**Background**
A rental firm hires out entertainment and teaching equipment to schools, shops and trade fairs. It wants a small humanoid robot that dances, talks and helps with lessons. Hirers are untrained. Units are knocked over, carried by their limbs and turned round between bookings by one technician with hand tools.

**Goals**
- 17 driven axes, so that it can dance, step from foot to foot and gesture.
- To music at 120 beats a minute, an arm swings 75° and a leg joint 40° within one beat.
- Each hand holds a prop of 50 g.
- It speaks, listens, takes pictures, shows expressions on its face and notices people in front of it. A teacher can also operate it without a phone.
- It runs for one hour on its own 7.4 V supply at an average of 30 W, and recharges overnight.
- A stop control cuts all joint power whatever the software does, and power does not return by itself.
- It stays on its feet after a normal switch-off or when the battery runs low.
- A fall from standing onto a hard floor neither breaks it nor works its controls.
- A damaged arm or leg, or an empty battery, is changed without opening the main body.

**Constraints**
- Laid straight with arms down, it fits a foam tray 480 × 250 × 150 mm.
- Mass: 2.6 kg at most.
- It charges from the firm's 5 V, 1.5 A supplies with Micro-USB plugs.
- Use is indoors, dry, on smooth floors.
- Volume: 5,000 a year.
- Price to the rental firm: 600 euros at most.
- The maker designs and assembles consumer electronics. Its suppliers offer sheet metal work, machining, die casting, plastics and rubber moulding, extrusion, die cutting, painting, plating, circuit boards, batteries and small drives.

---

**What the dance asks of the legs**

1. *Mass for the sums.* I budget 2.2 kg. Adding up the links gives 2.3 kg, so I calculate with that.

2. *Knees.* In the crouch the shins lean 70°, so the weight acts 55 × sin 70° = 52 mm from the knee. Half of the 1.7 kg above the knees gives 0.85 × 9.81 × 0.052 = 0.43 N m each. On one leg in that crouch it would be 2.0 × 9.81 × 0.052 = 1.0 N m, too much for a small servo. So the robot first rises to a knee angle of 50°, where the shin leans 28°: 2.0 × 9.81 × 0.026 = 0.51 N m.

3. *Hip roll.* On one leg, the trunk hangs 29 mm and the free leg 58 mm beside the loaded hip: (1.38 × 0.029 + 0.46 × 0.058) × 9.81 = 0.65 N m. With the free leg swung out and the arms hanging I estimate 0.73 N m.

4. *Arms.* Held level with a prop: upper arm 0.06, forearm and claw 0.08, 50 g at 167 mm 0.08; in all 0.22 N m.

**One servo, two gearings**

5. A servo sits in every joint. The alternative is rods from servos in the trunk. Moving the eight leg servos below the hip rolls up there takes 8 × 22.3 = 178 cm³, about twice the battery's volume, and adds rod ends that wear.

6. All seventeen servos share one case and motor. Thirteen are geared 280:1 (0.5 N m continuous, 1.5 at stall, 300°/s). Knees and hip rolls are geared 420:1 (0.75, 2.2, 200°/s), since 0.51 and 0.65 N m exceed the faster servo's rating. Using 420:1 everywhere fails in the arms: 75° in 0.5 s, with a third of the time each for starting and stopping, peaks at 225°/s. One case serves the price target.

7. The axes go to the neck (1), each arm (3) and each leg (5). None is left for gripping, so the claws are fixed hooks. That also saves two servos' cost and their mass at the arms' ends.

**Fitting the servos into a 430 mm figure**

8. A case reaches 29.8 mm behind its shaft. Two, tail to tail, need 59.6 mm, which sets the thigh at 60 mm. The ankle block packs its two in the same way, and the shin carries none. Ankle height, ankle block, shin, thigh and hip drop add up to 26 + 60 + 55 + 60 + 39 = 240 mm; the crown lies 190 mm above the hip roll axes.

9. The hip roll axes are 58 mm apart. Lying flat, their servos would overlap by 1.6 mm, so they stand 42° off vertical, tails rising toward the middle.

10. Each foot is 70.6 × 115.6 mm and set 7 mm outward of its ankle. That leaves 1.4 mm between the feet and gives as much sole as possible to stand on.

**Joints that survive being dropped**

11. Every joint but the neck and shoulder pitch is a fork, held by the horn on one side and by the servo's rear journal, or a shoulder screw in it, on the other. The two exceptions have acetal rings that take sideways knocks.

12. Torque passes through four 3 mm bosses on each horn into close-fitting slots (at shoulder pitch, three slots and a round hole); the M2 screws only clamp. At knee stall each boss carries 2.2 / (4 × 0.007) = 79 N. On 3 × 0.7 mm of full flank that is 37 MPa on average; PC-ABS yields at about 55 MPa. If only two bosses bear, it is 75 MPa, so their fit must be worked out or the flanks made taller.

13. The shells are the structure: PC-ABS, generally 2 mm thick. Steel forks throughout are the alternative. One in 2 mm sheet weighs about 34 g, so ten more would add 0.34 kg before any plastic is saved, against 0.3 kg in hand. Steel stays in the shoulders and feet, where one stamped bracket serves all four places.

14. Split forks at elbow, knee and ankle pitch turn on acetal idlers. One-piece forks at shoulder roll, hip pitch and ankle roll have bought flanged bushes. At hip roll an acetal pivot snaps in.

**Power, stopping and standing still**

15. One hour at 30 W needs 30 Wh. A bought pack of four 18650 cells gives 7.4 × 5 = 37 Wh. At 7.4 V all servos at stall draw 17 × 1.6 = 27.2 A, within the 35 A pack and the 30 A coupling and fuse; at a full pack's 8.4 V it is 31 A, so their drivers must limit it.

16. Five fused branches feed the servos. The latching stop button opens the servo switch's gate drive directly. It also clears a restart latch, which only the power button sets again.

17. There are no brakes. Before switching off, the robot folds onto moulded stops near hip 92°, knee 135° and ankle 77°, leaning 34° forward, so that it can rest without current.

18. Both buttons lie 1 mm below the back cover's face, so a flat floor cannot press them.

**Face, voice and leads**

19. A bought processor module runs the camera, two eye displays behind a smoked visor, microphones, speaker, touch display and infrared sensor. It stands above the battery, so its heat rises away from the cells, and slots high in the back let the air out.

20. Limb leads leave through rubber grommets, pass behind the joints in slack loops and plug into sockets in the back cover's rim. The head's leads stand still in an arc slot in the neck.

**Making it, 5,000 a year**
- Shells, links, claws and feet: injection moulded PC-ABS, painted silver where seen. At this volume tools pay off, and draft, even walls and open-ended pockets follow. Leg pieces other than feet and soles serve both sides.
- Visor: moulded smoked PC. Belly window: moulded HDPE, which passes body heat.
- Torso frame: moulded PA6-GF30, for stiffness under three servos.
- Idlers, shoulder bushes, neck collar, hip pivots: moulded acetal, which runs dry.
- Fork brackets: DC01 steel, stamped in a progressive die, then reamed in line and tapped.
- Sole pads and battery pad: die cut.
- Three circuit boards: etched and reflowed.
- Bought: servos with horns, pack, processor, displays, camera, sensors, switches, connectors, bushes and screws.

**Assembly and service**
1. Set each servo to neutral and fit its horn.
2. Close the pelvis round the hip servos. Build ankle blocks into feet, then add shins, thighs and hip links, and hang the legs on the pelvis.
3. Screw the back shell to the pelvis. Press in the frame with its servos and boards, plug in the leads from the open front, and close the chest.
4. Fit pack, lid and back cover; then arms, limb plugs and head.
5. To change an arm, remove the shoulder covers, four horn screws and the pivot screw, and pull its plug. A leg comes off at hip pitch with four screws, a pivot screw and its plug, swung out for access.
6. To change the pack, undo three cover screws. The cover stands open on its leads.

**Check against the brief**
- 17 axes: met.
- Tray: met; 430 × 208 × about 125 mm in 480 × 250 × 150, over claws, toes and the leads behind the joints.
- Mass: met; 2.2 kg budgeted, 2.3 kg by adding up the links, 2.6 kg allowed.
- Prop of 50 g: met on torque, 0.22 of 0.5 N m at the shoulder; whether a loose prop stays in the fixed hook through a dance is to be tested.
- Beat: missed on a low battery. At its load the hip roll still reaches about 200 × (1 − 0.73 / 2.2) = 134°/s against the 120 needed; the arm reaches 256 against 225, before inertia. At 6.6 V these fall to 112 and 224: a faster motor must be chosen, by a sum that includes inertia, and then tested.
- Speech, hearing, pictures, expressions, noticing people, operation without a phone: units fitted; their loudness and range are to be tested.
- One hour: not shown yet; 37 Wh / 30 W = 1.2 h, less what is left at the 6.6 V cut-off. That and ageing may take 7 Wh at most, which must be measured.
- Overnight charge: met on time; 5 Ah at 0.8 A takes 6.3 h plus the final taper, about seven. At 8.4 V the pack takes 6.7 W of the supply's 7.5 W, so the charger must reach 90 % efficiency, which is to be tested.
- Independent stop without self-restart: met. The price is that a robot stopped in mid-dance falls; that hazard stays open with the next-but-one point.
- Standing without power: to be tested, since it relies on the stops and gear drag.
- Fall: missed so far. Most ribs and bosses in the model still have sharp roots, the likely place for cracks; these must be rounded before the fall test and release. The radii have to be worked out place by place: in thighs and pelvis a servo's case has only 0.1 mm of play to the ribs beside it, and a 0.5 mm round at their foot would touch it.
- Carrying by a limb: not shown; forks and screws must be worked out for 2.3 × 9.81 = 23 N plus jerks.
- Limb and battery change: met for limbs; the shoulder forks and hip links stay on the body. The back cover's screws bite into plastic and need metal inserts for frequent pack changes, not yet in the model.
- Price: not costed, which must be done before release. The shared servo case, shared leg tools, fixed claws and lack of a balance sensor serve it.
- Weak spots: hip roll runs at up to 97 % of its continuous rating, on an estimated load that must be worked out fully. With stored steps and no balance sensor, the robot drifts and cannot catch itself; the firm must be asked whether it needs the sensor.

design.py (build123d, millimetres) builds the pieces and their assembly, and ends with product, the parts list, where each made piece names the folder of its shop programs. Part 1 of 3:

FILE: design.py
"""Small humanoid robot with 17 axes: moulded shells over bus servos, crouching on both feet."""
import math
from bisect import bisect
from collections import defaultdict
from functools import cache, partial
from itertools import accumulate

from build123d import *


# Skeleton. Heights in the torso count from the hip roll axes, in the head from the visor's middle.
ANKLE_HEIGHT, ANKLE, SHIN, THIGH, HIP_DROP = 26, 60, 55, 60, 39
HIP_X, HIP_Y, HIP_LEAD, HIP_TILT = 29, -4, 5, 42
SHOULDER_X, SHOULDER_Z, SHOULDER_TILT = 82, 77, 30
UPPER_ARM, WRIST = 88, 32
NECK_Z, HEAD_Z = 111, 157
FOOT_OUT = 7

# Pose, in degrees from upright; the keys are 1 for the left side and -1 for the right.
LEAN, HIP_BEND, KNEE_BEND = 5, 44, 119
ANKLE_BEND = KNEE_BEND - HIP_BEND - LEAN
HIP_STOP, KNEE_STOP, ANKLE_STOP = 92, 135, 77  # where a leg is folded onto itself and rests without power
ARM_FORWARD, ARM_OUT, ELBOW_OUT = {1: 1, -1: 2}, {1: -3, -1: 3}, {1: 5, -1: 3}

# Mouldings
WALL, RIB, DRAFT, RIB_DRAFT, PLAY = 2, 1.1, 1, 0.6, 0.1
LEAD_IN, SLIP, PRESS = 0.3, 0.05, 0.08  # the chamfer of pins and pegs; the play of a locating fit, and the interference of a pressed one
RUNNING, END_FLOAT = 0.3, 0.25  # where a fit spans several mouldings: its play on the diameter, and on each side along the axis
CORNER, VESTIGE = WALL / 2, 0.6  # the radius of inside corners between walls, and the room left over a trimmed gate

# Sculpted bodies. A row: height, half width, depth to the front, depth to the back, fullness in front, fullness behind.
HEAD = [(-34, 13, 13, 13, 2, 2), (-32, 26, 18, 18, 2.3, 2.3), (-28, 37, 24, 23, 2.8, 2.5), (-21, 47, 30, 28, 3.1, 2.6), (-11, 53, 34, 33, 3.3, 2.6),
        (0, 55, 35, 34, 3.3, 2.6), (11, 53, 34, 33, 3.3, 2.6), (20, 48, 31, 30, 3.3, 2.8), (27, 41, 26, 25, 3.3, 3)]
CROWN = [(27.2, 40.5, 25.5, 24.5, 3.3, 3), (28.4, 40.3, 25.3, 24.3, 3.3, 3), (29.6, 38.5, 24, 23, 3.2, 3), (31, 32, 20, 19, 3, 2.8), (32.5, 19, 12, 12, 2.5, 2.5), (33.2, 5, 3, 3, 2, 2)]
TORSO = [(-10, 5, 8, 5, 2, 2), (-6, 13, 17, 12, 2.2, 2.2), (0, 21, 25, 18, 2.3, 2.6), (10, 30, 32, 23, 2.4, 3), (20, 37, 37, 25, 2.4, 3), (32, 42, 41, 26, 2.5, 3),
         (46, 46, 43, 27, 2.5, 3), (70, 49, 45, 27, 2.6, 3), (92, 48, 43, 27, 2.6, 3), (108, 45, 38, 27, 2.6, 3), (116, 41, 32, 26, 2.5, 2.7), (121, 38, 27, 24, 2.4, 2.4)]
FOOT = [(1.5, 35, 62, 53, 3, 3), (7, 34.8, 61.7, 52, 3, 3), (16, 33.5, 60, 47, 2.9, 3), (27, 31, 55, 38, 2.8, 3.2), (36, 28, 48, 35, 2.8, 3.4), (42, 25, 41, 33, 3, 3.4),
        (44.5, 23.5, 35, 32, 3.4, 3.4), (50, 20, 30, 29, 3.2, 3.2), (57, 13, 23, 23, 2.8, 2.8)]
SHOULDER_DOME = [(18.6, 20, 20, 18.4, 2, 3), (20, 19.8, 19.8, 18.3, 2, 2.9), (22, 18.5, 18.5, 17.4, 2, 2.6), (23.5, 16.5, 16.5, 16, 2, 2.3), (25.5, 11, 11, 11, 2, 2)]
COLLAR = [(115, 18.5, 18.5, 18.5, 2, 2), (118.8, 35.1, 23.9, 21.3, 2.4, 2.4), (120.5, 35.1, 23.9, 21.3, 2.4, 2.4)]
COLLAR_DISH = [(117, 17.5, 17.5, 17.5, 2, 2), (120.6, 33.5, 22.3, 19.8, 2.4, 2.4)]
# A cowl's row: distance from the middle, height of its centre, half height, depth to the front, depth to the back.
COWL = [(30, 80, 37, 32, 25), (46, 80, 34, 29, 24.5), (62, 80, 27, 24, 22), (78, 81, 17.5, 17, 17)]
COWL_BAND = [(30, 80, 38, 33, 25.8), (48, 80, 34.2, 29.3, 25.1), (49.5, 80, 31.5, 26.5, 23)]

# Outlines: corners (x, y, radius), anticlockwise. Limbs hang along -y from their upper axis; on legs +x is the front.
ARM_OUTLINE = [(-15, -68, 2), (15, -68, 2), (15.7, 15.7, 15.5), (-15.7, 15.7, 15.5)]
ELBOW_OUTLINE = [(-14.3, -102.3, 14), (14.3, -102.3, 14), (14.3, -55, 3), (-14.3, -55, 3)]
FOREARM_OUTLINE = [(-17.5, -WRIST, 2.5), (17.5, -WRIST, 2.5), (17.5, 17.5, 17.5), (-17.5, 17.5, 17.5)]
CLAW_OUTLINE = [(-22, 0, 3), (-22, -35, 3), (-13, -35, 3), (-13, -16, 11), (13, -16, 11), (13, -47, 13), (-6, -47, 10), (-15, -40, 3), (-21, -47, 3), (-8, -58, 18), (22, -58, 22), (22, 0, 3)]
THIGH_OUTLINE = [(12.6, 14.5, 14), (-12.6, 14.5, 14), (-20, -32, 30), (-13, -78, 5), (13, -71.5, 5), (22.5, -55, 4)]
SHIN_OUTLINE = [(17, 21, 17), (-17, 21, 17), (-23, -28, 150), (-15, -78, 16), (15, -78, 16), (23, -28, 150)]
BRIDGE_OUTLINE = [(11, -42.9, 0), (18, -42.9, 2), (18, -23, 2), (10, -23, 0), (10, -25.3, 0), (15.7, -25.3, 1), (15.7, -40.6, 1), (11, -40.6, 0)]  # its lower edge is the ankle's stop
ANKLE_SIDE = [(16.5, -72.6, 3.4), (16.5, -35, 2), (19.5, -30, 4), (19.5, -18.5, 4), (14.5, -14, 2), (14.5, 14.5, 14.5)]
PELVIS_SIDE = [(0, 8, 2), (23, -14.5, 12), (37, -14.5, 12), (46, -2, 12), (46, 10, 10), (27, 31, 4), (13, 31, 4), (4, 22, 1)]
HIP_OUTLINE = [(-21.8, -55, 0), (21.8, -55, 0), (21.8, -22, 9), (9, -15.8, 9), (-9, -15.8, 9), (-21.8, -22, 9)]
HIP_CHEEK = [(21.8, -10, 0), (-21.8, -10, 0), (-21.8, -25, 6), (-6, -52, 14), (17, -52, 13), (21.8, -28, 10)]
HIP_TAB_SIDE = [(11, -19, 0), (11, -16.5, 0), (7, -12, 4), (9.5, -3, 9), (9.5, 9.5, 9.5)]
HORN_TAB_SIDE = [(13, -19, 0), (10.5, -15.5, 5), (10.5, 10.5, 10.5)]  # the hip link's rear tab, which carries the roll torque
VISOR_OUTLINE = [(-49, -12.5, 12.5), (49, -12.5, 12.5), (49, 12.5, 12.5), (-49, 12.5, 12.5)]
WINDOW_OUTLINE = [(-26, 45, 14), (-22, 14, 22), (0, 1, 20), (22, 14, 22), (26, 45, 14)]
SCOOP_OUTLINE = [(-23, 11, 15), (23, 11, 15), (26, 70, 0), (-26, 70, 0)]
DECK_SIDE = [(24.4, 12, 8), (39, 31, 8), (39, 104, 8), (31, 114.5, 6)]
COVER_SIDE = [*DECK_SIDE[:2], (39, 106.2, 9)]
FRAME_SIDE = [(34, 32, 2), (44, 53, 2), (50, 63.2, 2), (50, 68, 2), (55, 78, 2), (55, 88, 2), (37, 104, 2), (27, 114, 2), (18, 114, 2), (17, 104, 1)]
LIMB, ARM_DEPTH, CHEEK, CLAW_DEPTH, SHIN_FACE = 16.2, 18, 21.8, 23.5, 26  # from the middle plane
HIP_ARCH, FORK_FLOOR, TONGUE = 21.5, 17.2, 1.5
FORK_CORNER, FORK_LEAN, FORK_WALL = 1.5, 3, 1.5  # the round at the root of a forearm's cheek; the draft of the fork's floor, and its wall at the seam
KNEE_REST, KNEE_REST_D = (0.3, -31), 6  # a stub in each shin plate, which the folded thigh lies on

# Head and chest
VISOR_FLOOR, WINDOW_FLOOR, PANE = 19, 24, 1.3
VISOR_LEAD_IN, PANE_GATE, HEAD_GATE, HEAD_GATE_X = 0.4, 8, 1.4, 39  # the chamfer of the visor's rim; the widths of the gates under a pane and under the crown, and the latter's place
EYE_X, EYE_D, LENS_Z, LENS_D, LENS_SEAT, MOUTH_Z = 35, 21, 19, 5.6, 26, -18.5
EAR_X, EAR_D, EAR_SPIGOT, NECK_D, NECK_HIGH = 55.5, 29, 18, 32, 17
MICROPHONE_Z, MICROPHONE_SEAT, DIMPLES = 93.5, 39, [(93.5, 42.7), (109, 37.4)]  # a dimple: its height, and the chest's depth there
SENSOR_Z, SENSOR_PANE, WINDOW_SCREWS = 28, 0.85, [(-17.5, 30), (17.5, 30)]
BEAD, LINE, LINE_DEEP = (2.7, 0.7), 0.8, 0.5  # width and height of the twin beads down the chest; the lines that are moulded into the shells
ARM_FACET, WELT = 0.6, (0.3, 3.5)  # the fall of the upper arm's front to each side of its crease; how far the foot's rim stands out, and its height
DIMPLE_RING, CUFF, BARREL_LINE, INSTEP_LINE, TAB_LINE = 12, 4, -13, -38, -15.5  # lines round the chest's dimples, the wrist and the top of the arm, and across ankle and hip link
MICROPHONE, MOUTH_SEAT = (6, 2.7), 27
EYE_THICK, EYE_LEDGE, EYE_SEAT = 2.5, (13.5, 9), 17.8  # the ledge that carries an eye's driver: its reach from the centre, and its width; the floor of its nest
NECK_TURN, NECK_WAY, NECK_WAY_WIDE = 60, 12.2, 3.4  # degrees to each side; radius and width of the arc slot that the head's leads stand in

# Bus servo: its axis is z and its tail points to -y. The output has the standard 25-tooth spline of 5.9 mm with an M3 centre screw.
SERVO_OUTLINE = [(-10, -29.8, 2), (10, -29.8, 2), (10, 10, 7), (-10, 10, 7)]
SERVO_HALF, SERVO_SIDE, SERVO_TAIL, SOCKET_Y, SOCKET_DEPTH = 14, 10, 29.8, -18, 3.2
FACE_SCREW, FACE_DOWELS = [(0, -20)], [(6, -26), (-6, -13)]  # M2 and dowel holes in both end faces of the case
SIDE_SCREWS_Y, SIDE_DOWELS_Y, SIDE_DOWEL_Z, NOSE_SCREW_Z = (-7, -26), (-3, -25), -7, -4  # the same in its flanks and its nose
DOWEL, DOWEL_LONG, CASE_THREAD = 2.5, 2.5, 2.5  # the last is a tapped hole's depth in diameters
SPLINE_TEETH, SPLINE_D, SPLINE_ROOT, JOURNAL, JOURNAL_END = 25, 5.9, 5.4, 6, 17
HORN_D, HORN_THICK, HORN_CIRCLE, HORN_RECESS_D, HORN_RECESS, HORN_EDGE = 20, 4.2, 14, 8, 1.1, 0.4
HORN_BOSS, HORN_BOSS_HIGH = 3, 1  # round each tapped hole of the horn; the four centre a link and carry its torque
FORK = 18.5  # the faces of horn and idler, from the servo's middle
SEAT, THICK_SEAT = 20.5, 21  # where the screws bear on a moulded cheek, and on the neck
SHEET, BEND, BRACKET_BASE, BRACKET_HALF, BRACKET_R, COVER_CIRCLE, COVER_TURN = 2, 1, 18.7, 10.5, 14.5, 22.6, 75
BRACKET_STRETCH = 0.2  # by so much the punched slots for a horn's bosses are longer than wide
CAP_D, CAP_SEAT, PIVOT_D = 22, 23.2, 10
HOOK, HOOK_WIDE, BARB, CAP_LEDGE, CAP_RELEASE, CAP_TURN, PRY = 0.9, 2.4, 0.4, 20.1, 35, 45, 4  # snap hooks of caps and hip pivots, and the notch for a blade
CAP_HOOK, CAP_HOOK_WIDE, CAP_HOOK_TAPER = 1, 2.8, 3  # a cap's hooks at their root, and the degrees by which their sides close in
CAP_GATE, CAP_GATE_X = 1.2, -1  # width and place of a cap's gate, within that notch
BUSH_BORE, BUSH_D, BUSH_LONG, BUSH_FLANGE = 4, 5.5, 3, (9.5, 0.75)  # the plain bearing in the idle cheek of a one-piece fork
PIVOT_SHOULDER, PIVOT_THREAD, IDLER_HUB = 4.5, 5, 7.2  # its screw, which also runs through the hub of each idler
SHOULDER_BUSH_D, THRUST_D, THRUST_THICK = 23, 31, 1  # the shoulder bush and its flange
COWL_END = BRACKET_BASE + THRUST_THICK + 2 * END_FLOAT  # from the shoulder's centre

# Inside the torso
DECK, COVER_HIGH, FRAME_FACE, STANDOFF = 32.5, 17, 10.1, 4
BATTERY, BATTERY_Z, BAY_PLAY = (67, 37, 37), 49.7, 0.4
BATTERY_PAD, PULL_TAB = (62, 30, 5), (40, 15, 0.2)  # the foam is squeezed by 28 %
COUPLING, COUPLING_Z = (24, 16, 8.2), 86  # a mated XT60 pair
LIMB_SOCKET, LIMB_PLUG, ARM_SOCKET_Z, LEG_SOCKET_X = (9.6, 6.5, 12), (8, 4.5, 6), 78, 13  # wide, high and deep
SOCKET_MOUTH, SOCKET_FLANGE, SOCKET_PEG, SOCKET_PEGS = 1.4, 1, 2, [(-4.8, 3.2), (-9, -3.2)]  # a limb socket's front, from the cover's outside; its flanges and locating pegs
BOARD = 1.6
POWER_BOARD, POWER_Z, POWER_HOLES = (64, 36), 51, [(x, y) for x in (-28.5, 28.5) for y in (-14.5, 14.5)]
PROCESSOR, PROCESSOR_Z, PROCESSOR_HOLES = (54, 30), 90, [(x, y) for x in (-24, 24) for y in (-12, 12)]  # above the battery, so that its heat rises away from the cells
SHIELD, SHIELD_Y, HEAT_SINK = (38, 20, 4.4), 4, (38, 22, 11)
# The processor module's sockets, of 1 mm pitch: place, ways and turn
MODULE_SOCKETS = {"display": (-5, -11.5, 10, 0), "speaker": (4, -11.5, 2, 0), "power": (12, -11.5, 4, 0), "infrared": (-15.5, -11.5, 4, 0),
                  "microphone": (-23, 0, 4, 90), "eyes": (23, 4.4, 6, 90), "camera": (23, -4.4, 6, 90)}
HEAD_BOARD, HEAD_BOARD_SEAT, HEAD_BOARD_HOLES = (44, 24), 11, [(-18.5, 0), (18.5, 0)]
PORT_BOARD, PORT_AT, PORT_SEAT, PORT_HOLES = (46, 26), (-8, 44), 5, [(-19.5, -4), (19.5, -4)]
STOP_AT, BUTTON_AT, USB_AT, LAMP_AT = (-11.3, -5.5), (0.5, -5.5), (11, -5.5), (17, 3)
CHARGE_PLUG, THERMISTOR_PLUG, SPEAKER_PLUG = (-6, 9.7), (19, 9.7), (19.6, -10)  # on the port board's open side
STOP_SWITCH, POWER_SWITCH, STOP_PINS = (5.8, 5.8, 10), (6, 3.6, 9.5), (2, 4.5)  # a switch: its body's width and height, and the top of its stem; pitch and row spacing
STOP_CAP, POWER_CAP, BUTTON_TOP, FINGER_FLARE = (10, 3), (6, 4), 11, 1.2  # a cap's diameter and height; both tops lie 1 below the cover's face, in flared holes
LIGHT_PIPE, PIPE_HEAD = (3, 10), (4, 0.6)  # diameter and length
BRANCH_PLUGS, BATTERY_PADS, PROCESSOR_PLUG, PORT_PLUG = [(10 * k, 13.4) for k in range(-2, 3)], (-28.5, 3.5), (18.5, -0.3), (28, 4)
PAD_PITCH = 7.8  # of the holes that the battery's wires are soldered into
NECK_PLUG, EYE_PLUG, CAMERA_PLUG, MICROPHONE_PLUG = (1, -7.5), (12, 7.5), (0, 7.5), (15, -7.5)
DISPLAY, DISPLAY_Z, SPEAKER, SPEAKER_AT = (60, 42, 3.5), 73, (15, 20, 6), (23.5, 41)
DISPLAY_SOCKET, DISPLAY_PLUG = (12, 4.2, 2.9), (-5, -15)  # ten ways of 1 mm pitch on the display's back, and the place of their mouth

# Screws. A boss: outside, pilot, clearance, well, and the well's outside.
SMALL, LARGE = (4.6, 1.7, 2.4, 4.6, 7), (5.8, 2.3, 3.2, 6, 8.4)
FLOOR, SPIGOT, SHORT_PILOT, SLEEVE = 1.5, 1, 1.6, 4.9
ARM_SCREWS, CLAW_SCREWS, SHIN_SCREWS = [(-5, -50), (5, -50)], [(-9, -8), (9, -8)], [(10.5, -32)]
CROTCH_SCREW, SEAM_PINS, SEAM_PIN = [(0, -1)], [(-37.2, 28), (37.2, 28), (-37.8, 115.5), (37.8, 115.5)], 2
PELVIS_SCREWS, WAIST_SCREWS = [(-41.3, 7), (41.3, 7)], [(-26.8, 25.2), (26.8, 25.2)]
COLLAR_SCREWS, FLANK_SCREWS, COVER_SCREWS = [(-23, 109), (23, 109)], [(-39.5, 56), (39.5, 56)], [(-28, 99.5), (28, 99.5), (0, 24.5)]
CROWN_SCREWS, NECK_SCREWS = [(-24, 20), (24, 20)], [(-7.5, -21), (7.5, -21)]
FOOT_SCREWS, SOLE_SEAT = [(-18, -45), (18, -45), (0, 39)], 7

# Leads. Where one leaves a limb, a rubber grommet grips it, eases its bend and takes the pull off its plug.
MAIN, CORE, JUMPER = 2.6, 1.5, 1.2  # finely stranded cores in thin FEP: 14 AWG from the battery, 20 AWG in the branches, 22 AWG to a single servo
SUPPLY, FINE, SLEEVED = 0.8, 0.6, 1.9  # 28 AWG, the most that a contact of 1 mm pitch takes, to the processor and from the charger; signal cores, and six of them in a sleeve
GROMMET, GROMMET_LIP = (8.4, 5.6), 0.8  # its hole in the shell passes a servo plug
ARM_LEAD_Y, THIGH_LEADS, ANKLE_LEAD = -38, [(-16.6, -10.4, 171), (-17.2, -50.2, 189)], (-19.5, -26, 180)  # with the way that the grommet points
LEAD_GUIDE = (98, 103)  # the heights between which two ribs on the frame's front hold the head's leads
LEAD_SLOT, FRAME_WAY, DECK_WAY, LEG_WAY = (70.3, 76.3), (12, 20.4, 88), (12.5, 24.5, 93), (8, 18, 26)  # for leads, fingers and warm air: from, to, and the height that each reaches

# Half shells are built with their parting plane at z = 0; these turn them to the robot's front and back.
FRONT = Location(Plane.XZ)
OVER = Rot(0, 180, 0)
REAR = FRONT * OVER
ON = (Align.CENTER, Align.CENTER, Align.MIN)


def rectangle(x0, y0, x1, y1, radius=0.0):
    return [(x0, y0, radius), (x1, y0, radius), (x1, y1, radius), (x0, y1, radius)]


def flipped(outline):
    """The outline mirrored in x."""
    return [(-x, y, r) for x, y, r in reversed(outline)]


def symmetric(side):
    """A whole outline from its right side."""
    return side + flipped([corner for corner in side if corner[0]])


def pair(x, y):
    return [(-x, y), (x, y)]


def ring_of(d, count, start=0.0):
    return [(d / 2 * math.cos(a), d / 2 * math.sin(a)) for a in (math.radians(start + 360 * k / count) for k in range(count))]


def contour(outline, z=0.0, inset=0.0, least=0.3):
    """Lines and arcs round the corners of an outline, drawn in by inset; least is the smallest radius left."""
    corners = []
    for before, (x, y, r), after in zip(outline[-1:] + outline[:-1], outline, outline[1:] + outline[:1]):
        u, v = Vector(x - before[0], y - before[1]).normalized(), Vector(after[0] - x, after[1] - y).normalized()
        turn = math.atan2(u.cross(v).Z, u.dot(v))
        inward = Vector(-(u + v).Y, (u + v).X).normalized()
        tip = Vector(x, y, z) + inward * (inset / math.cos(turn / 2))
        r = max(r - inset * math.copysign(1, turn), least) if r else 0
        leg = r * abs(math.tan(turn / 2))
        corners.append((tip - u * leg, tip + inward * math.copysign(r / math.cos(turn / 2) - r, turn), tip + v * leg))
    edges = []
    for (a, b, c), following in zip(corners, corners[1:] + corners[:1]):
        if (a - c).length > 1e-6:
            edges.append(Edge.make_three_point_arc(a, b, c))
        if (following[0] - c).length > 1e-6:
            edges.append(Edge.make_line(c, following[0]))
    return Wire(edges)


def slope(degrees):
    return math.tan(math.radians(degrees))


def prism(outline, z0, z1, inset=0.0, edge=0.0, draft=DRAFT):
    """An outline drawn from z0 to z1, narrowing by its draft, with the far edge rounded."""
    least = edge + PLAY if edge and inset else 0.3
    solid = Solid.make_loft([contour(outline, z0, inset, least), contour(outline, z1, inset + abs(z1 - z0) * slope(draft), least)], ruled=True)
    return solid.fillet(edge, solid.edges().filter_by_position(Axis.Z, z1 - 0.01, z1 + 0.01)) if edge else solid


def half_form(outline, depth, edge, inset=0.0):
    """Half a limb above its parting plane; with inset, the room in it."""
    return prism(outline, -1 if inset else 0, depth - inset, inset, max(edge - inset, CORNER) if edge else 0)


def blend(whole, first, second, radius=CORNER):
    """Rounds the edges of a body made from two others, along which their skins meet."""
    solid, skins = whole.solid(), (first.shell(), second.shell())
    return solid.fillet(radius, [edge for edge in solid.edges() if all(skin.distance_to(edge @ 0.5) < 0.01 for skin in skins)])


def round_cut(room, wall, radius=CORNER):
    return blend(room - wall, room, wall, radius)


def peg(x, y, d, z0, z1, draft=RIB_DRAFT):
    """A round pin, d across at z0, that widens toward z1."""
    at = Plane((x, y, z0), x_dir=(0.6, 0.8, 0), z_dir=(0, 0, z1 - z0))
    length = abs(z1 - z0)
    return Solid.make_cone(d / 2, d / 2 + length * slope(draft), length, at) if draft else Solid.make_cylinder(d / 2, length, at)


def arch(half, depth, fullness, at, lean=0.0):
    """Half a superellipse on the plane at, from +x over y = depth to -x; its flanks lean in for draft."""
    rises = [(math.cos(t), abs(math.sin(t)) ** (2 / fullness) if 0 < k < 400 else 0) for k in range(401) for t in [k * math.pi / 400]]
    fine = [Vector((half - lean * abs(depth) * r) * math.copysign(abs(c) ** (2 / fullness), c), depth * r) for c, r in rises]
    run = [0, *accumulate((b - a).length for a, b in zip(fine, fine[1:]))]
    spots = [(bisect(run, s) - 1, s) for s in (run[-1] * k / 12 for k in range(1, 12))]
    points = [fine[0], *(fine[i] + (fine[i + 1] - fine[i]) * ((s - run[i]) / (run[i + 1] - run[i])) for i, s in spots), fine[-1]]
    ways = [Vector(-lean * abs(depth), way * depth).normalized() * (run[-1] / 12) for way in (1, -1)]
    return at * Edge.make_spline(points, ways, parameters=list(range(13)), scale=False)


def closed(edge):
    return Wire([edge, Edge.make_line(edge @ 1, edge @ 0)])


def even(rows, count):
    """Rows at even steps, on smooth curves through the given ones."""
    steps = [math.hypot(b[0] - a[0], max(abs(v - u) for u, v in zip(a[1:4], b[1:4]))) for a, b in zip(rows, rows[1:])]
    rates = [[(v - u) / h for u, v in zip(a, b)] for a, b, h in zip(rows, rows[1:], steps)]
    slopes = [rates[0], *([2 * p * q / (p + q) if p * q > 0 else 0 for p, q in zip(a, b)] for a, b in zip(rates, rates[1:])), rates[-1]]
    run, out = [0, *accumulate(steps)], []
    for s in (i * run[-1] / (count - 1) for i in range(count)):
        k = min(bisect(run, s), len(steps)) - 1
        t, h = (s - run[k]) / steps[k], steps[k]
        out.append([(1 + 2 * t) * (1 - t) ** 2 * a + t * (1 - t) ** 2 * h * p + t * t * (3 - 2 * t) * b + t * t * (t - 1) * h * q for a, b, p, q in zip(rows[k], rows[k + 1], slopes[k], slopes[k + 1])])
    return out


def inner_rows(rows, wall, shut):
    """The rows of the room behind a wall. shut: whether the bottom and the top are closed; the room runs past an open end."""
    fine = even(rows, 600)
    beyond = lambda a, b: [[u + (u - v) * k / 10 / abs(a[0] - b[0]) for u, v in zip(a, b)] for k in range(1, 30)]
    reach = fine + ([] if shut[0] else beyond(fine[0], fine[1])) + ([] if shut[1] else beyond(fine[-1], fine[-2]))
    low, high = rows[0][0] + (wall if shut[0] else -0.5), rows[-1][0] - (wall if shut[1] else -0.5)
    out = []
    for row in even(rows, 24):
        z = low + (high - low) * (row[0] - rows[0][0]) / (rows[-1][0] - rows[0][0])
        near = [(r, math.sqrt(wall**2 - (r[0] - z) ** 2)) for r in reach if abs(r[0] - z) < wall]
        out.append([z, *(min(r[i] - back for r, back in near) for i in (1, 2, 3)), *row[4:]])
    return out


def oval(z, half, front, back, full_front, full_back):
    return Wire([arch(half, -front, full_front, Plane.XY.offset(z)), arch(half, back, full_back, Plane.XY.offset(z))])


def dome(rows, wall=0.0):
    """A smooth body along z through its rows, its front toward -y; with wall, the room in it, open below."""
    rows = even(inner_rows(rows, wall, (False, True)) if wall else rows, 30)
    return Solid.make_loft([oval(*row) for row in rows])


def half_skin(rows, rear, wall=0.0):
    """The front or rear half of a smooth body that stands along y, above its parting plane; with wall, the room in it, open on top."""
    rows, past = even(inner_rows(rows, wall, (True, False)) if wall else rows, 36), wall / 4
    return Solid.make_loft([closed(arch(r[1], r[2 + rear] + past, r[4 + rear], Plane((0, r[0], -past), (1, 0, 0), (0, -1, 0)), slope(3))) for r in rows])


def cowl(side, rear, wall=0.0, rows=COWL, ruled=False):
    """Half a shoulder cowl, before its end is cut."""
    past = wall / 4
    return Solid.make_loft([closed(arch(r[2] - 1.1 * wall, r[3 + rear] - wall + past, 2.1, Plane((side * r[0], r[1], -past), (0, 1, 0), (1, 0, 0)), slope(2))) for r in rows], ruled)


def shoulder_point(inward, up):
    """A point of the left shoulder, along and across its pitch axis."""
    c, s = math.cos(math.radians(SHOULDER_TILT)), math.sin(math.radians(SHOULDER_TILT))
    return SHOULDER_X - inward * c + up * s, SHOULDER_Z + inward * s + up * c


@cache
def torso_form(rear, inset=0.0):
    """Half the torso with its cowls."""
    side = [(55, 30, 0), (*shoulder_point(COWL_END, -23.5), 4), (*shoulder_point(COWL_END, 40), 0)]
    ends = prism(symmetric(side), -2, 50, inset)
    cowls = [cowl(s, rear, inset) for s in (1, -1)]
    if inset:
        parts = [blend(room & ends, room, ends) for room in cowls]
    else:
        parts = [skin & ends for skin in cowls] + [cowl(s, rear, rows=COWL_BAND, ruled=True) for s in (1, -1)]
    body = half_skin(TORSO, rear, inset).fuse(*parts)
    if not rear:
        return body
    deck = prism(symmetric(DECK_SIDE), 4, DECK - inset, inset, CORNER if inset else 0)
    return body + deck if inset else blend(body + deck, deck, body)


def ear_seat(side):
    return Pos(side * EAR_X, 0, 0) * Rot(0, side * (90 - DRAFT), 0)


@cache
def head_form(rear, inset=0.0):
    """Half the head with the seats of its ears."""
    above = prism(rectangle(-70, -30, 70, 30), -inset / 4, 30)
    return half_skin(HEAD, rear, inset).fuse(*(ear_seat(s) * peg(0, 0, EAR_D + 1 - 2 * inset, -inset, -10, 0) & above for s in (1, -1)))


def scoop(grown=0.0):
    return Plane.YZ * prism(SCOOP_OUTLINE, -50, 50, -grown, draft=0)


@cache
def foot_form(inset=0.0):
    """Toe and heel domes, with the scoop for the ankle between them."""
    return dome(FOOT, inset) - scoop(inset)


def arm_form(rear, inset=0.0):
    """The rear half ends level with the servo's journal, so that the arm enters its fork."""
    return half_form(ARM_OUTLINE, JOURNAL_END if rear else ARM_DEPTH, 1.5, inset) + half_form(ELBOW_OUTLINE, LIMB, 1.5, inset)


def thigh_form(inset=0.0):
    return half_form(THIGH_OUTLINE, LIMB, 3, inset)


def ankle_form(inset=0.0):
    return half_form(symmetric(ANKLE_SIDE), LIMB, 3, inset)


def pelvis_form(inset=0.0):
    return half_form(symmetric(PELVIS_SIDE), LIMB, 2, inset)


def claw_form(inset=0.0):
    return half_form(CLAW_OUTLINE, CLAW_DEPTH, 2.2, inset)


def shin_form(inset=0.0):
    return Pos(0, 0, FORK) * half_form(SHIN_OUTLINE, SHIN_FACE - FORK, 5.5, inset)


def cover_form(inset=0.0):
    return prism(symmetric(COVER_SIDE), -1 if inset else 0, COVER_HIGH - inset, 1 + inset, 3 - inset)


# Features that the mouldings share


def pegs(spots, d, z0, z1, draft=RIB_DRAFT):
    return [peg(x, y, d, z0, z1, draft) for x, y in spots]


def pins(spots, d, root, tip, draft=RIB_DRAFT):
    """Locating pins, d across at the root, with a lead-in at the tip."""
    plain = pegs(spots, d, root, tip, -draft)
    return [pin.chamfer(LEAD_IN, None, pin.edges().filter_by_position(Axis.Z, tip - 0.01, tip + 0.01)) for pin in plain]


def sleeves(spots, root, tip):
    """Hollow spigots round screws; the lug or plate that is pressed onto them is located and stays put."""
    return [pin - bore for pin, bore in zip(pins(spots, SLEEVE, root, tip), pegs(spots, LARGE[2] - 2 * PLAY, root, tip))]


def placed(at, spots):
    return [tuple((at * Pos(*spot)).position)[:2] for spot in spots]


def rib(x0, y0, x1, y1, tip, root):
    """A rib along a straight line, thickening from its tip to its root."""
    return prism(rectangle(x0, y0, x1 + 0.01, y1 + 0.01), tip, root, -RIB / 2, draft=-RIB_DRAFT)


def fence(x0, y0, x1, y1, tip, root):
    """A locating rib, with a lead-in round its tip."""
    plain = rib(x0, y0, x1, y1, tip, root)
    return plain.chamfer(LEAD_IN, None, plain.edges().filter_by_position(Axis.Z, tip - 0.01, tip + 0.01))


def cradle(at, reach=(20, 20, 31.5), across=(-5.6, -26)):
    """Ribs that guide a servo onto its dowels; they stop short of the parting, where the leads run. reach: sideways, past the head, past the tail."""
    side, head, tail = reach
    ribs = [rib(-side, y, side, y, 2.6, FORK) for y in across] + [rib(x, -tail, x, head, 2.6, FORK) for x, _ in FACE_DOWELS]
    pocket = prism(SERVO_OUTLINE, SERVO_HALF + PLAY, -2, -PLAY, draft=-RIB_DRAFT)
    return [at * solid for solid in (ribs[0].fuse(*ribs[1:]) - pocket).solids()]


def servo_pads(at):
    """What a servo's end face is screwed down on."""
    return posts(placed(at, FACE_SCREW), True, FORK, SERVO_HALF) + posts(placed(at, FACE_DOWELS), False, FORK, SERVO_HALF)


def servo_dowels(at):
    """Tapered pins that seat in the case without play; they take its torque and the body's weight."""
    return pins(placed(at, FACE_DOWELS), DOWEL, SERVO_HALF, SERVO_HALF - DOWEL_LONG)


def servo_screw(at):
    return placed(at, FACE_SCREW)


def each(feature, places):
    return [item for at in places for item in feature(at)]


def boss_slots(spots, z0, z1, d=HORN_BOSS, stretch=RUNNING):
    """They point at the axis: their flanks centre a piece on a ring of bosses and carry its torque, and their length takes up the scatter of the pitch circle."""
    half, end = (d + SLIP) / 2, (d + SLIP + stretch) / 2
    slot = Solid.extrude(Face(contour(rectangle(-end, -half, end, half, half))), (0, 0, z1 - z0))
    return [Pos(x, y, z0) * Rot(0, 0, math.degrees(math.atan2(y, x))) * slot for x, y in spots]


def boss_seats(spots, face=FORK):
    """Sockets in a link's inner face for the bosses of a horn."""
    return boss_slots(spots, face - 1, face + HORN_BOSS_HIGH + PLAY)


def peg_seats():
    """A round socket locates one peg of an idler, and a slot clocks the other."""
    return [peg(*CROSS[1], HORN_BOSS + SLIP, FORK - 1, FORK + HORN_BOSS_HIGH + PLAY, 0), *boss_seats(CROSS[3:])]


def horn_hole(at):
    return at * peg(0, 0, HORN_D + 0.8, SERVO_HALF, FORK + 1, 0)


def notch(x, y, turn, wide=GROMMET[1] + 0.4, high=GROMMET[0] / 2, long=6, draft=3):
    """A slot from the parting plane through a side wall; as it comes, it takes half a grommet."""
    return Pos(x, y) * Rot(0, 0, turn) * prism(rectangle(-long / 2, -wide / 2, long / 2, wide / 2), -0.3, high, draft=draft)


def posts(spots, wells, top, start=0.0, kind=SMALL):
    """Screw bosses, or the wells that face them."""
    return pegs(spots, kind[4] if wells else kind[0], start, top)


def ties(spots):
    """Webs that join bosses to the side wall beside them."""
    return [prism(rectangle(min(x, 2 * x), y - 1.7, max(x, 2 * x), y + 1.7), 0, LIMB, draft=-RIB_DRAFT) for x, y in spots]


def webs(spots, reach, start, top):
    """They fill the slit between a well and the wall above or below it."""
    return [prism(rectangle(x - 2.8, y + min(reach, 0), x + 2.8, y + max(reach, 0)), start, top, draft=-RIB_DRAFT) for x, y in spots]


def wells_of(spots, seat, top, kind=SMALL):
    return pegs(spots, kind[3], seat, top)


def pilots(spots, start, end, kind=SMALL):
    """Cored holes for thread-forming screws."""
    return pegs(spots, kind[1] + 0.08, start, end, -RIB_DRAFT)


def screw_holes(spots, wells, depth, start=SPIGOT):
    """Blind pilots in bosses, or wells for the heads with a clearance hole in their floor."""
    if wells:
        return wells_of(spots, start + FLOOR, depth + 1) + pegs(spots, SMALL[2], -1, start + FLOOR + 1, 0)
    return pilots(spots, -SPIGOT, min(depth - WALL - 0.5, 16))


def spigots(spots, wells):
    """The end of each boss stands in a socket of its well and locates the halves."""
    return pegs(spots, SMALL[0] + 2 * PLAY, -1, SPIGOT, 0) if wells else pegs(spots, SMALL[0], -SPIGOT, 0, 0)


def cheek_holes(spots, top=CHEEK + 1):
    return pegs(spots, SMALL[2], FORK - 1, SEAT + 0.2, 0) + pegs(spots, SMALL[3], SEAT, top, 0)


def lug(x, y, root, tip, wide):
    """A tab across y, 2 mm thick at its hole, for a shell screw to clamp."""
    return prism(rectangle(x - wide / 2, y - 0.95, x + wide / 2, y + 0.95), tip, root, draft=-RIB_DRAFT)


def lug_holes(spots, y=0.0, d=SLEEVE - PRESS):
    return [Pos(0, y, 0) * FRONT * hole for hole in pegs(spots, d, -2, 2, 0)]


def top_trim(height):
    """Gives an open top its draft."""
    return prism(rectangle(-60, height, 60, height + 10), -1, 45, draft=-DRAFT)


def recess(outline, floor, inset=0.0, corner=0.0):
    solid = prism(outline, floor + inset, 50, inset, draft=-RIB_DRAFT)
    return solid.fillet(corner, solid.edges().group_by(Axis.Z)[0]) if corner else solid


def ball(x, y, z, radius):
    return Pos(x, y, z) * Rot(0, 70, 20) * Solid.make_sphere(radius)


def mirrored(piece):
    with BuildPart() as part:
        add(piece)
        mirror(about=Plane.YZ, mode=Mode.REPLACE)
    return part.part


# Where the servos lie in their shells
ARM_SERVOS = [Pos(0, 0), Pos(0, -UPPER_ARM) * Rot(0, 0, 180)]
THIGH_SERVOS = [Pos(0, 0), Pos(0, -THIGH) * Rot(0, 0, 180)]
ANKLE_SERVOS = [Pos(0, 0), Pos(0, -ANKLE) * Rot(0, 90, 0) * Rot(0, 0, 180)]
HIP_SERVOS = {s: Pos(s * HIP_X, 0) * Rot(0, 0, 180 + s * HIP_TILT) for s in (1, -1)}
SHOULDERS = {s: Pos(s * SHOULDER_X, SHOULDER_Z) * Rot(0, 0, -s * SHOULDER_TILT) for s in (1, -1)}
SHOULDER_SERVOS = {s: SHOULDERS[s] * Rot(0, s * 90, 0) * Pos(0, 0, -BRACKET_BASE - FORK) for s in (1, -1)}
NECK_SERVO_Z = NECK_Z - FORK
FOUR, TWO, CROSS = ring_of(HORN_CIRCLE, 4, 45), ring_of(HORN_CIRCLE, 2), ring_of(HORN_CIRCLE, 4)
COVER_HOLES = ring_of(COVER_CIRCLE, 4, COVER_TURN)
SHOULDER_SCREWS = [spot for s, at in SHOULDERS.items() for spot in placed(at, [(-s * (BRACKET_BASE + FORK), y) for y in SIDE_SCREWS_Y])]
SHOULDER_DOWELS = [spot for s, at in SHOULDERS.items() for spot in placed(at, [(-s * (BRACKET_BASE + FORK - SIDE_DOWEL_Z), y) for y in SIDE_DOWELS_Y])]
FRAME_SERVO_SCREWS = [*SHOULDER_SCREWS, (0, NECK_SERVO_Z + NOSE_SCREW_Z)]
# The limbs' sockets stand in the cover's rim: x, y and the way that the mouth points, seen from behind
ARM_SOCKETS = {s: (-s * (DECK_SIDE[1][0] - 1), ARM_SOCKET_Z, 90 + s * 90) for s in (1, -1)}
LEG_SOCKETS = {s: (-s * LEG_SOCKET_X, DECK_SIDE[0][1] + 1, -90) for s in (1, -1)}
LIMB_SOCKETS = [*ARM_SOCKETS.values(), *LEG_SOCKETS.values()]
EYES = [Rot(0, 0, turn) * Pos(-EYE_X, 0, EYE_SEAT) for turn in (0, 180)]  # their ledges point to the middle


# Head


def head_openings():
    """Half holes for the ears and the neck."""
    return [ear_seat(s) * peg(0, 0, EAR_SPIGOT + 0.3, -4, 1, 0) for s in (1, -1)] + [Rot(90, 0, 0) * peg(0, 0, NECK_D + 0.3, 29, 36, 0)]


def eye_form(high, grown=0.0, flare=0.0):
    """A round display, with its ledge toward +x."""
    reach, wide = EYE_LEDGE
    return peg(0, 0, EYE_D + 2 * grown, 0, high, flare) + prism(rectangle(0, -wide / 2, reach, wide / 2, 0.5), 0, high, -grown, draft=-flare)


def gate_relief(floor, y0, y1, grown=0.0):
    """A shallow pocket in a recess's floor, which clears the gate under a pane's rim."""
    half = PANE_GATE / 2 + 1
    return prism(rectangle(-half, y0, half, y1), floor + 1, floor - VESTIGE - grown, -grown - slope(RIB_DRAFT), draft=RIB_DRAFT)


def visor_gate_relief(grown=0.0):
    """It runs right across, so that the visor goes in either way up."""
    return gate_relief(VISOR_FLOOR, VISOR_OUTLINE[0][1], VISOR_OUTLINE[-1][1], grown)


def face_openings():
    """The visor's recess with the eyes' keyed nests, the camera's hole with its dish and the flute above it, and the microphone's slot with its lip."""
    nests = [at * eye_form(VISOR_FLOOR + PLAY - EYE_SEAT, PLAY, 14) for at in EYES]
    return [recess(VISOR_OUTLINE, VISOR_FLOOR, corner=FLOOR / 2), visor_gate_relief(), *nests, peg(0, LENS_Z, LENS_D + 2 * PLAY, LENS_SEAT, 36), Pos(0, LENS_Z, 29.8) * Rot(-24, 0, 0) * peg(0, 0, LENS_D - 1.5, 0, 3, 55),
            ball(0, LENS_Z + 5.2, 31.4, 3), prism(rectangle(-2.9, MOUTH_Z - 0.7, 2.9, MOUTH_Z + 0.7, 0.7), MOUTH_SEAT, 36, draft=-2),
            Pos(0, MOUTH_Z, 30.4) * Rot(24, 0, 0) * prism(rectangle(-3.4, -1.1, 3.4, 1.1, 1), 0, 2, draft=-45)]


def make_face_shell():
    screws = CROWN_SCREWS + NECK_SCREWS
    room = round_cut(head_form(False, WALL), recess(VISOR_OUTLINE, VISOR_FLOOR, -FLOOR), FLOOR / 2)
    inside = [visor_gate_relief(PANE), peg(0, LENS_Z, LENS_D + 5, LENS_SEAT, 40), peg(0, MOUTH_Z, MICROPHONE[0] + 4.6, MOUTH_SEAT - 2, 40), *posts(screws, False, 40, 1, LARGE),
              *(at * Pos(0, 0, -FLOOR) * eye_form(WALL, 1.2, 20) for at in EYES)]
    with BuildPart() as part:
        add(head_form(False))
        add(room.cut(*inside), mode=Mode.SUBTRACT)
        add(posts(HEAD_BOARD_HOLES, False, VISOR_FLOOR - 1, HEAD_BOARD_SEAT))
        add([top_trim(HEAD[-1][0] - PLAY), *head_openings()], mode=Mode.SUBTRACT)
        add(face_openings(), mode=Mode.SUBTRACT)
        add(pilots(screws, 1, 24, LARGE) + pilots(HEAD_BOARD_HOLES, HEAD_BOARD_SEAT, VISOR_FLOOR - 1.2), mode=Mode.SUBTRACT)
        add(pegs(pair(EYE_X, 0), 9, 15, VISOR_FLOOR + 1, 0), mode=Mode.SUBTRACT)  # ways for the eyes' plugs
        add(peg(0, MOUTH_Z, MICROPHONE[0] + 2 * PLAY, MOUTH_SEAT - 3, MOUTH_SEAT, 0), mode=Mode.SUBTRACT)
        add(sleeves(screws, 1, 2 * PLAY - 1 - SPIGOT))  # through the lugs of crown and neck into the rear shell
    return part.part


def head_wells():
    return wells_of(CROWN_SCREWS + NECK_SCREWS, 1 + SPIGOT + FLOOR, 40, LARGE)


def make_rear_head_shell():
    screws = CROWN_SCREWS + NECK_SCREWS
    with BuildPart() as part:
        add(head_form(True))
        add(head_form(True, WALL).cut(*posts(screws, True, 40, 1, LARGE)), mode=Mode.SUBTRACT)
        add([top_trim(HEAD[-1][0] - PLAY), *head_openings(), *head_wells()], mode=Mode.SUBTRACT)
        add(pegs(screws, LARGE[2], 0, 4, 0) + boss_slots(screws, 0, 1 + SPIGOT, SLEEVE), mode=Mode.SUBTRACT)
    return part.part


def crown_room(wall):
    return dome([(z - wall, half - wall / 2, front - wall / 2, back - wall / 2, *full) for z, half, front, back, *full in CROWN])


def crown_reliefs():
    """Pockets behind the rim's edge clear the gates of both head shells."""
    end, rim = HEAD_GATE_X + HEAD_GATE / 2 + PLAY, HEAD[-1][0]
    return [prism(rectangle(x0, -3.5, x1, 3.5, 0.5), rim, rim + VESTIGE, draft=3) for x0, x1 in ((end - 4, end), (-end, 4 - end))]


def make_crown():
    with BuildPart() as part:
        add(dome(CROWN))
        add(crown_room(WALL), mode=Mode.SUBTRACT)
        add(crown_reliefs(), mode=Mode.SUBTRACT)
        add([lug(x, 0, 30.6, z - 4.5, 9) for x, z in CROWN_SCREWS])
        add(lug_holes(CROWN_SCREWS), mode=Mode.SUBTRACT)
    return part.part


def make_ear_cap():
    rim, spigot = EAR_D / 2, EAR_SPIGOT / 2
    with BuildPart() as part:
        with BuildSketch(Plane.XZ):
            with BuildLine():
                Polyline((0, 3), (spigot - 1.7, 3), (spigot - 1.5, -3.7), (spigot + 1.5, -3.7), (spigot + 1.5, -2.4), (spigot, -2.35), (spigot, 0.05), (rim, 0.2), (rim - 0.05, 1.8))
                RadiusArc((rim - 0.05, 1.8), (rim - 2, 3.7), -2.6)
                RadiusArc((rim - 2, 3.7), (1.5, 5.3), -50)
                Polyline((1.5, 5.3), (0, 5.3), (0, 3))
            make_face()
        revolve(axis=Axis.Z)
    return part.part


def pane_form(rows, outline, floor, inset=0.0, corner=0.0):
    """A dark cup that stands in a recess, flush with the skin."""
    skin, sides = half_skin(rows, False, inset), prism(outline, floor - inset, 50, PLAY + inset, draft=1.3)
    return blend(skin & sides, sides, skin, corner) if corner else skin & sides


def make_visor():
    cup = pane_form(HEAD, VISOR_OUTLINE, VISOR_FLOOR)
    with BuildPart() as part:
        add(cup)
        chamfer(part.faces().sort_by(Axis.Z)[0].edges(), VISOR_LEAD_IN)
        add(cup & prism(rectangle(-PANE_GATE / 2 - PLAY, -20, PANE_GATE / 2 + PLAY, 0), 0, VISOR_FLOOR + 1, draft=0))  # the rim stays square over the gate
        add(pane_form(HEAD, VISOR_OUTLINE, VISOR_FLOOR, PANE, PANE / 2), mode=Mode.SUBTRACT)
    return part.part


NECK_LUG_HOLES = [(x, HEAD_Z - NECK_Z + z) for x, z in NECK_SCREWS]


def make_neck():
    """The head's leads stand still before the servo's nose; the floor's arc slot and the open front half of the cup turn round them."""
    top, wall, sweep = NECK_LUG_HOLES[0][1] + 6, NECK_D / 2 - WALL, NECK_TURN + 8
    tee = [lug(0, 0, 1, top, NECK_D), Rot(0, 0, 90) * lug(NECK_D / 4, 0, 1, top, NECK_D / 2)]  # the head's lug, and a fin behind it that takes a knock; both run into the cup's wall
    pockets = peg(0, 0, 2 * wall, THICK_SEAT - FORK, top, DRAFT).cut(*tee).solids()
    with BuildPart() as part:
        add(peg(0, 0, NECK_D - 0.3, 0, NECK_HIGH))
        chamfer(part.edges().sort_by(Axis.Z)[0], 0.5)
        add(peg(0, 0, 25, top, NECK_HIGH))
        add([pocket.fillet(CORNER, pocket.edges().filter_by_position(Axis.Z, 0, top - 1)) for pocket in pockets], mode=Mode.SUBTRACT)
        add(lug_holes(NECK_LUG_HOLES) + pegs(FOUR, SMALL[2], -1, 4, 0) + boss_seats(FOUR, 0), mode=Mode.SUBTRACT)
        with BuildSketch():
            SlotArc(Edge.make_circle(NECK_WAY, start_angle=270 - sweep, end_angle=270 + sweep), NECK_WAY_WIDE)
        extrude(amount=THICK_SEAT - FORK + CORNER, mode=Mode.SUBTRACT)
    return part.part

# Torso


def make_neck_collar():
    y = 1 - FRAME_FACE
    with BuildPart() as part:
        loft([Face(oval(*row)) for row in COLLAR], ruled=True)
        add([lug(x, y, 119, z - 4, 7) for x, z in COLLAR_SCREWS])
        loft([Face(oval(*row)) for row in COLLAR_DISH], ruled=True, mode=Mode.SUBTRACT)
        add([peg(0, 0, NECK_D + 0.2, NECK_Z, NECK_Z + 10, 0), *lug_holes(COLLAR_SCREWS, y, LARGE[2])], mode=Mode.SUBTRACT)
    return part.part


def hip_openings(rear):
    """The cut-out that keys the pelvis, and behind it the room for the hip links."""
    pelvis = prism(symmetric(PELVIS_SIDE), -2, LIMB + (HIP_Y if rear else -HIP_Y + PLAY), -0.4)
    return [pelvis, *(pegs(pair(HIP_X, 0), 22, 26, 5, 2) if rear else [])]


def bush_seats():
    """Half seats for the shoulder bushes; the mouth's chamfer clears the round under the flange."""
    d, mouth = SHOULDER_BUSH_D + RUNNING, FORK + BRACKET_BASE - COWL_END - THRUST_THICK / 2
    return [at * (peg(0, 0, d, SERVO_HALF + 0.5, mouth, 0) + peg(0, 0, d, mouth, FORK, 45)) for at in SHOULDER_SERVOS.values()]


def torso_openings(rear):
    return hip_openings(rear) + bush_seats()


def seam_posts():
    """They carry the pins and sockets that bring chest and back into line."""
    return pegs(SEAM_PINS, 2 * SEAM_PIN, 0, 25)


def chest_openings():
    """The window's recess and the microphone's port."""
    top = WINDOW_OUTLINE[0][1]
    return [recess(WINDOW_OUTLINE, WINDOW_FLOOR), gate_relief(WINDOW_FLOOR, top - WALL, top), peg(0, MICROPHONE_Z, 3, MICROPHONE_SEAT, 46)]


def make_chest_shell():
    start = FRAME_FACE + WALL
    inside = [recess(WINDOW_OUTLINE, WINDOW_FLOOR, -FLOOR), peg(0, MICROPHONE_Z, 8.4, MICROPHONE_SEAT - 2, 50), ball(0, DIMPLES[1][0] + 4.5, DIMPLES[1][1] + 8.4, 12.6),
              *posts(COLLAR_SCREWS + FLANK_SCREWS, False, 50, start, LARGE), *posts(CROTCH_SCREW, False, 50, 0, LARGE), *seam_posts()]
    raised = Pos(0, 0, BEAD[1]) * half_skin(TORSO, False)
    beads = [prism(rectangle(x - BEAD[0] / 2, 40, x + BEAD[0] / 2, DIMPLES[1][0]), 30, 50, draft=0) & raised for x, _ in pair((BEAD[0] + LINE) / 2, 0)]
    dimples = [Pos(0, y, z) * Rot(-tilt, 0, 0) for (y, z), tilt in zip(DIMPLES, (11, 28))]
    with BuildPart() as part:
        add(torso_form(False))
        add(beads)
        add(torso_form(False, WALL).cut(*inside), mode=Mode.SUBTRACT)
        add([top_trim(TORSO[-1][0] - PLAY), *torso_openings(False)], mode=Mode.SUBTRACT)
        add([at * ball(0, 0, 9.5, 11) for at in dimples], mode=Mode.SUBTRACT)
        add([at * peg(0, 0, DIMPLE_RING, -LINE_DEEP, WALL, 35) for at in dimples], mode=Mode.SUBTRACT)
        add(chest_openings(), mode=Mode.SUBTRACT)
        add([peg(0, MICROPHONE_Z, MICROPHONE[0] + 2 * PLAY, 35, MICROPHONE_SEAT, 0), peg(0, SENSOR_Z, 7, 20, 26, 0), *pegs(WINDOW_SCREWS, SMALL[2], 20, 26, 0)], mode=Mode.SUBTRACT)
        add(pilots(COLLAR_SCREWS, start, 31, LARGE) + pilots(FLANK_SCREWS, start, 24, LARGE) + pilots(CROTCH_SCREW, 0, 20, LARGE), mode=Mode.SUBTRACT)
        add(pegs(SEAM_PINS, SEAM_PIN + PLAY + SLIP, 0, 2 * DOWEL_LONG, -RIB_DRAFT), mode=Mode.SUBTRACT)
    return part.part


BACK_WELLS = [(COLLAR_SCREWS, WALL - FRAME_FACE), (FLANK_SCREWS, -FRAME_FACE), (CROTCH_SCREW, 0), (WAIST_SCREWS, LIMB + HIP_Y)]  # with the level that each bears on


def back_wells():
    return [well for spots, start in BACK_WELLS for well in wells_of(spots, start + FLOOR, DECK + 1, LARGE)]


def ways(way, start):
    """A pair of openings, left and right, that run from the height start."""
    near, far, end = way
    return [rectangle(x0, min(start, end), x1, max(start, end), 1.5) for x0, x1 in ((near, far), (-far, -near))]


def make_back_shell():
    wide, high = BATTERY[0] / 2 + BAY_PLAY, BATTERY[1] / 2 + BAY_PLAY
    low, top, beside = BATTERY_Z - high, BATTERY_Z + high, RIB / 2 + 2 * PLAY
    tail = rectangle(-SERVO_SIDE, NECK_SERVO_Z - SERVO_HALF, SERVO_SIDE, NECK_SERVO_Z + SERVO_HALF)
    holders = [SHOULDERS[s] * rib(-s * 28, -18, -s * 28, 0, SERVO_SIDE + PLAY, 40) for s in (1, -1)]
    wells = [post for spots, start in BACK_WELLS for post in posts(spots, True, 40, start, LARGE)]
    openings = [rectangle(-wide, low, wide, top, 1), rectangle(-DECK_WAY[1], top - 3, DECK_WAY[1], LEAD_SLOT[1]), *ways(DECK_WAY, top), *ways(LEG_WAY, low + 3)]
    sockets = [spot for x, y, turn in LIMB_SOCKETS for spot in placed(Pos(x, y) * Rot(0, 0, turn), SOCKET_PEGS)]
    with BuildPart() as part:
        add(torso_form(True))
        add(torso_form(True, WALL).cut(*holders, *wells, *webs(WAIST_SCREWS, -9, LIMB, 40), *seam_posts()), mode=Mode.SUBTRACT)
        add([post for spots, start in BACK_WELLS[:2] for post in posts(spots, True, 0, start, LARGE)])
        add(prism(tail, 25.5, DECK - 1, -PLAY - RIB, draft=-RIB_DRAFT) - prism(tail, DECK - WALL, 21, -PLAY, draft=-RIB_DRAFT))  # holds the neck servo's tail
        add(posts(COVER_SCREWS, False, DECK - 1, DECK - 7) + pins(COVER_SCREWS, SMALL[0], DECK, DECK + SPIGOT, 0))  # their spigots locate the cover
        add([rib(-6, low - beside, 6, low - beside, 13, DECK - 1), *(rib(x, low + 4, x, BATTERY_Z - 1, 14, DECK - 1) for x, _ in pair(wide + beside, 0))])  # guide the battery out
        add([rib(x, y, x, y + long, DECK + COVER_HIGH - WALL - DISPLAY[2] - SLIP, DECK - 1) for y, long in ((top + 1, 1), (85.5, 7)) for x, _ in pair(28, 0)])  # back the display
        add([top_trim(TORSO[-1][0] - PLAY), *torso_openings(True)], mode=Mode.SUBTRACT)
        add(back_wells(), mode=Mode.SUBTRACT)
        add([hole for spots, start in BACK_WELLS for hole in pegs(spots, LARGE[2], start - 1, start + 3, 0)], mode=Mode.SUBTRACT)
        add(sleeves(FLANK_SCREWS, -FRAME_FACE, 2 * PLAY - FRAME_FACE - WALL) + pins(SEAM_PINS, SEAM_PIN, 0, -DOWEL_LONG))
        add([prism(opening, DECK - WALL, DECK + 1, draft=0) for opening in openings], mode=Mode.SUBTRACT)
        add(pegs(COVER_SCREWS, SHORT_PILOT, DECK - 8, DECK + SPIGOT, 0) + pegs(sockets, SOCKET_PEG + PLAY, DECK - WALL, DECK, 0), mode=Mode.SUBTRACT)
        with BuildSketch(Plane.XY.offset(DECK)):  # the processor's warm air leaves here
            with Locations(*pair(8.5, 110)):
                SlotOverall(14, 2)
        extrude(amount=-WALL, mode=Mode.SUBTRACT)
    return part.part


def make_belly_window():
    """Polyethylene, thinned in front of the sensor, lets body heat through."""
    with BuildPart() as part:
        add(pane_form(TORSO, WINDOW_OUTLINE, WINDOW_FLOOR))
        add(pane_form(TORSO, WINDOW_OUTLINE, WINDOW_FLOOR, PANE).cut(*pegs(WINDOW_SCREWS, 4, WINDOW_FLOOR - 2, 50)), mode=Mode.SUBTRACT)
        add(half_skin(TORSO, False, SENSOR_PANE) & peg(0, SENSOR_Z, 22, 50, WINDOW_FLOOR), mode=Mode.SUBTRACT)
        add(pegs(WINDOW_SCREWS, SHORT_PILOT - PLAY, WINDOW_FLOOR, WINDOW_FLOOR + 9, -RIB_DRAFT), mode=Mode.SUBTRACT)
    return part.part


def shifted(spots, x, y):
    return [(x + u, y + v) for u, v in spots]


FRAME_STANDOFFS = shifted(POWER_HOLES, 0, POWER_Z) + shifted(PROCESSOR_HOLES, 0, PROCESSOR_Z)


def make_torso_frame():
    """Boards stand on its front; on its back, which is z = 0, three servos are screwed down and the battery lies between ribs."""
    near, far = (BRACKET_BASE + FORK + k * (SERVO_HALF + PLAY + RIB / 2 + 0.15) for k in (-1, 1))
    tail, neck, bay = (size + PLAY + RIB / 2 + 0.2 for size in (SERVO_TAIL, SERVO_SIDE, BATTERY[0] / 2))
    with BuildPart() as part:
        add(prism(symmetric(FRAME_SIDE), 0, -WALL))
        for s in (1, -1):
            ends = sorted((-s * near, -s * far))
            add([SHOULDERS[s] * wall for wall in (rib(-s * near, -tail, -s * near, -27.5, 12, -1), rib(-s * far, -tail, -s * far, -5, 12, -1), rib(ends[0], -tail, ends[1], -tail, 12, -1))])
            add([rib(s * neck, NECK_SERVO_Z - 12, s * neck, NECK_SERVO_Z + 6, 16, -1), rib(s * bay, BATTERY_Z - 12, s * bay, BATTERY_Z, 16, -1)])
        add([rib(-8, NECK_SERVO_Z - SERVO_HALF - 0.8, 8, NECK_SERVO_Z - SERVO_HALF - 0.8, 6.5, -1), rib(-14, BATTERY_Z + BATTERY[1] / 2 + 0.9, 14, BATTERY_Z + BATTERY[1] / 2 + 0.9, 12, -1)])
        add(posts(FRAME_STANDOFFS, False, -1, -WALL - STANDOFF))
        add([fence(x, LEAD_GUIDE[0], x, LEAD_GUIDE[1], 2 * PLAY - WALL - STANDOFF, -1) for x, _ in pair(SLEEVED + PLAY + RIB / 2, 0)])  # the processor module closes this guide
        add(pegs(FRAME_SERVO_SCREWS + SHOULDER_DOWELS, SMALL[0], -1, FRAME_FACE - SERVO_SIDE, 0))
        add(pins(SHOULDER_DOWELS, DOWEL, FRAME_FACE - SERVO_SIDE, DOWEL_LONG))
        add(pegs(FRAME_STANDOFFS, SHORT_PILOT, -8, -1, 0) + pegs(FRAME_SERVO_SCREWS, SMALL[2], -3, 1, 0), mode=Mode.SUBTRACT)  # the pilots are blind toward the cells
        add(pegs(COLLAR_SCREWS, LARGE[2], -3, 1, 0) + pegs(FLANK_SCREWS, SLEEVE - PRESS, -3, 1, 0), mode=Mode.SUBTRACT)
        add([prism(way, 0, -WALL, draft=0) for way in (rectangle(-FRAME_WAY[1], LEAD_SLOT[0], FRAME_WAY[1], LEAD_SLOT[1], 1.5), *ways(FRAME_WAY, LEAD_SLOT[0]))], mode=Mode.SUBTRACT)
    return part.part


def cover_notches():
    """They straddle the limbs' sockets, between their flanges."""
    return [notch(*spot, LIMB_SOCKET[0] + 0.9, LIMB_SOCKET[1] + PLAY) for spot in LIMB_SOCKETS]


def display_nest():
    """Four fences that centre the display behind its window."""
    x, y = (size / 2 + 2 * PLAY + RIB / 2 for size in DISPLAY[:2])
    lines = [line for s in (1, -1) for line in ((s * x, 0, s * x, 18), (-22, s * y, 12, s * y))]
    return [Pos(0, DISPLAY_Z) * fence(*line, COVER_HIGH - WALL - 2.5, COVER_HIGH - 1) for line in lines]


def cover_flares():
    """Round each button, for the fingertip, and the seat of the light pipe's head."""
    flares = [peg(*spot, cap[0] + 2 * RUNNING, COVER_HIGH - FINGER_FLARE, COVER_HIGH + PLAY, 45) for spot, cap in ((STOP_AT, STOP_CAP), (BUTTON_AT, POWER_CAP))]
    return [Pos(*PORT_AT) * room for room in (*flares, peg(*LAMP_AT, PIPE_HEAD[0] + 2 * PLAY, PIPE_SEAT, COVER_HIGH + PLAY, 20))]


PIPE_SEAT = COVER_HIGH - PIPE_HEAD[1] - PLAY
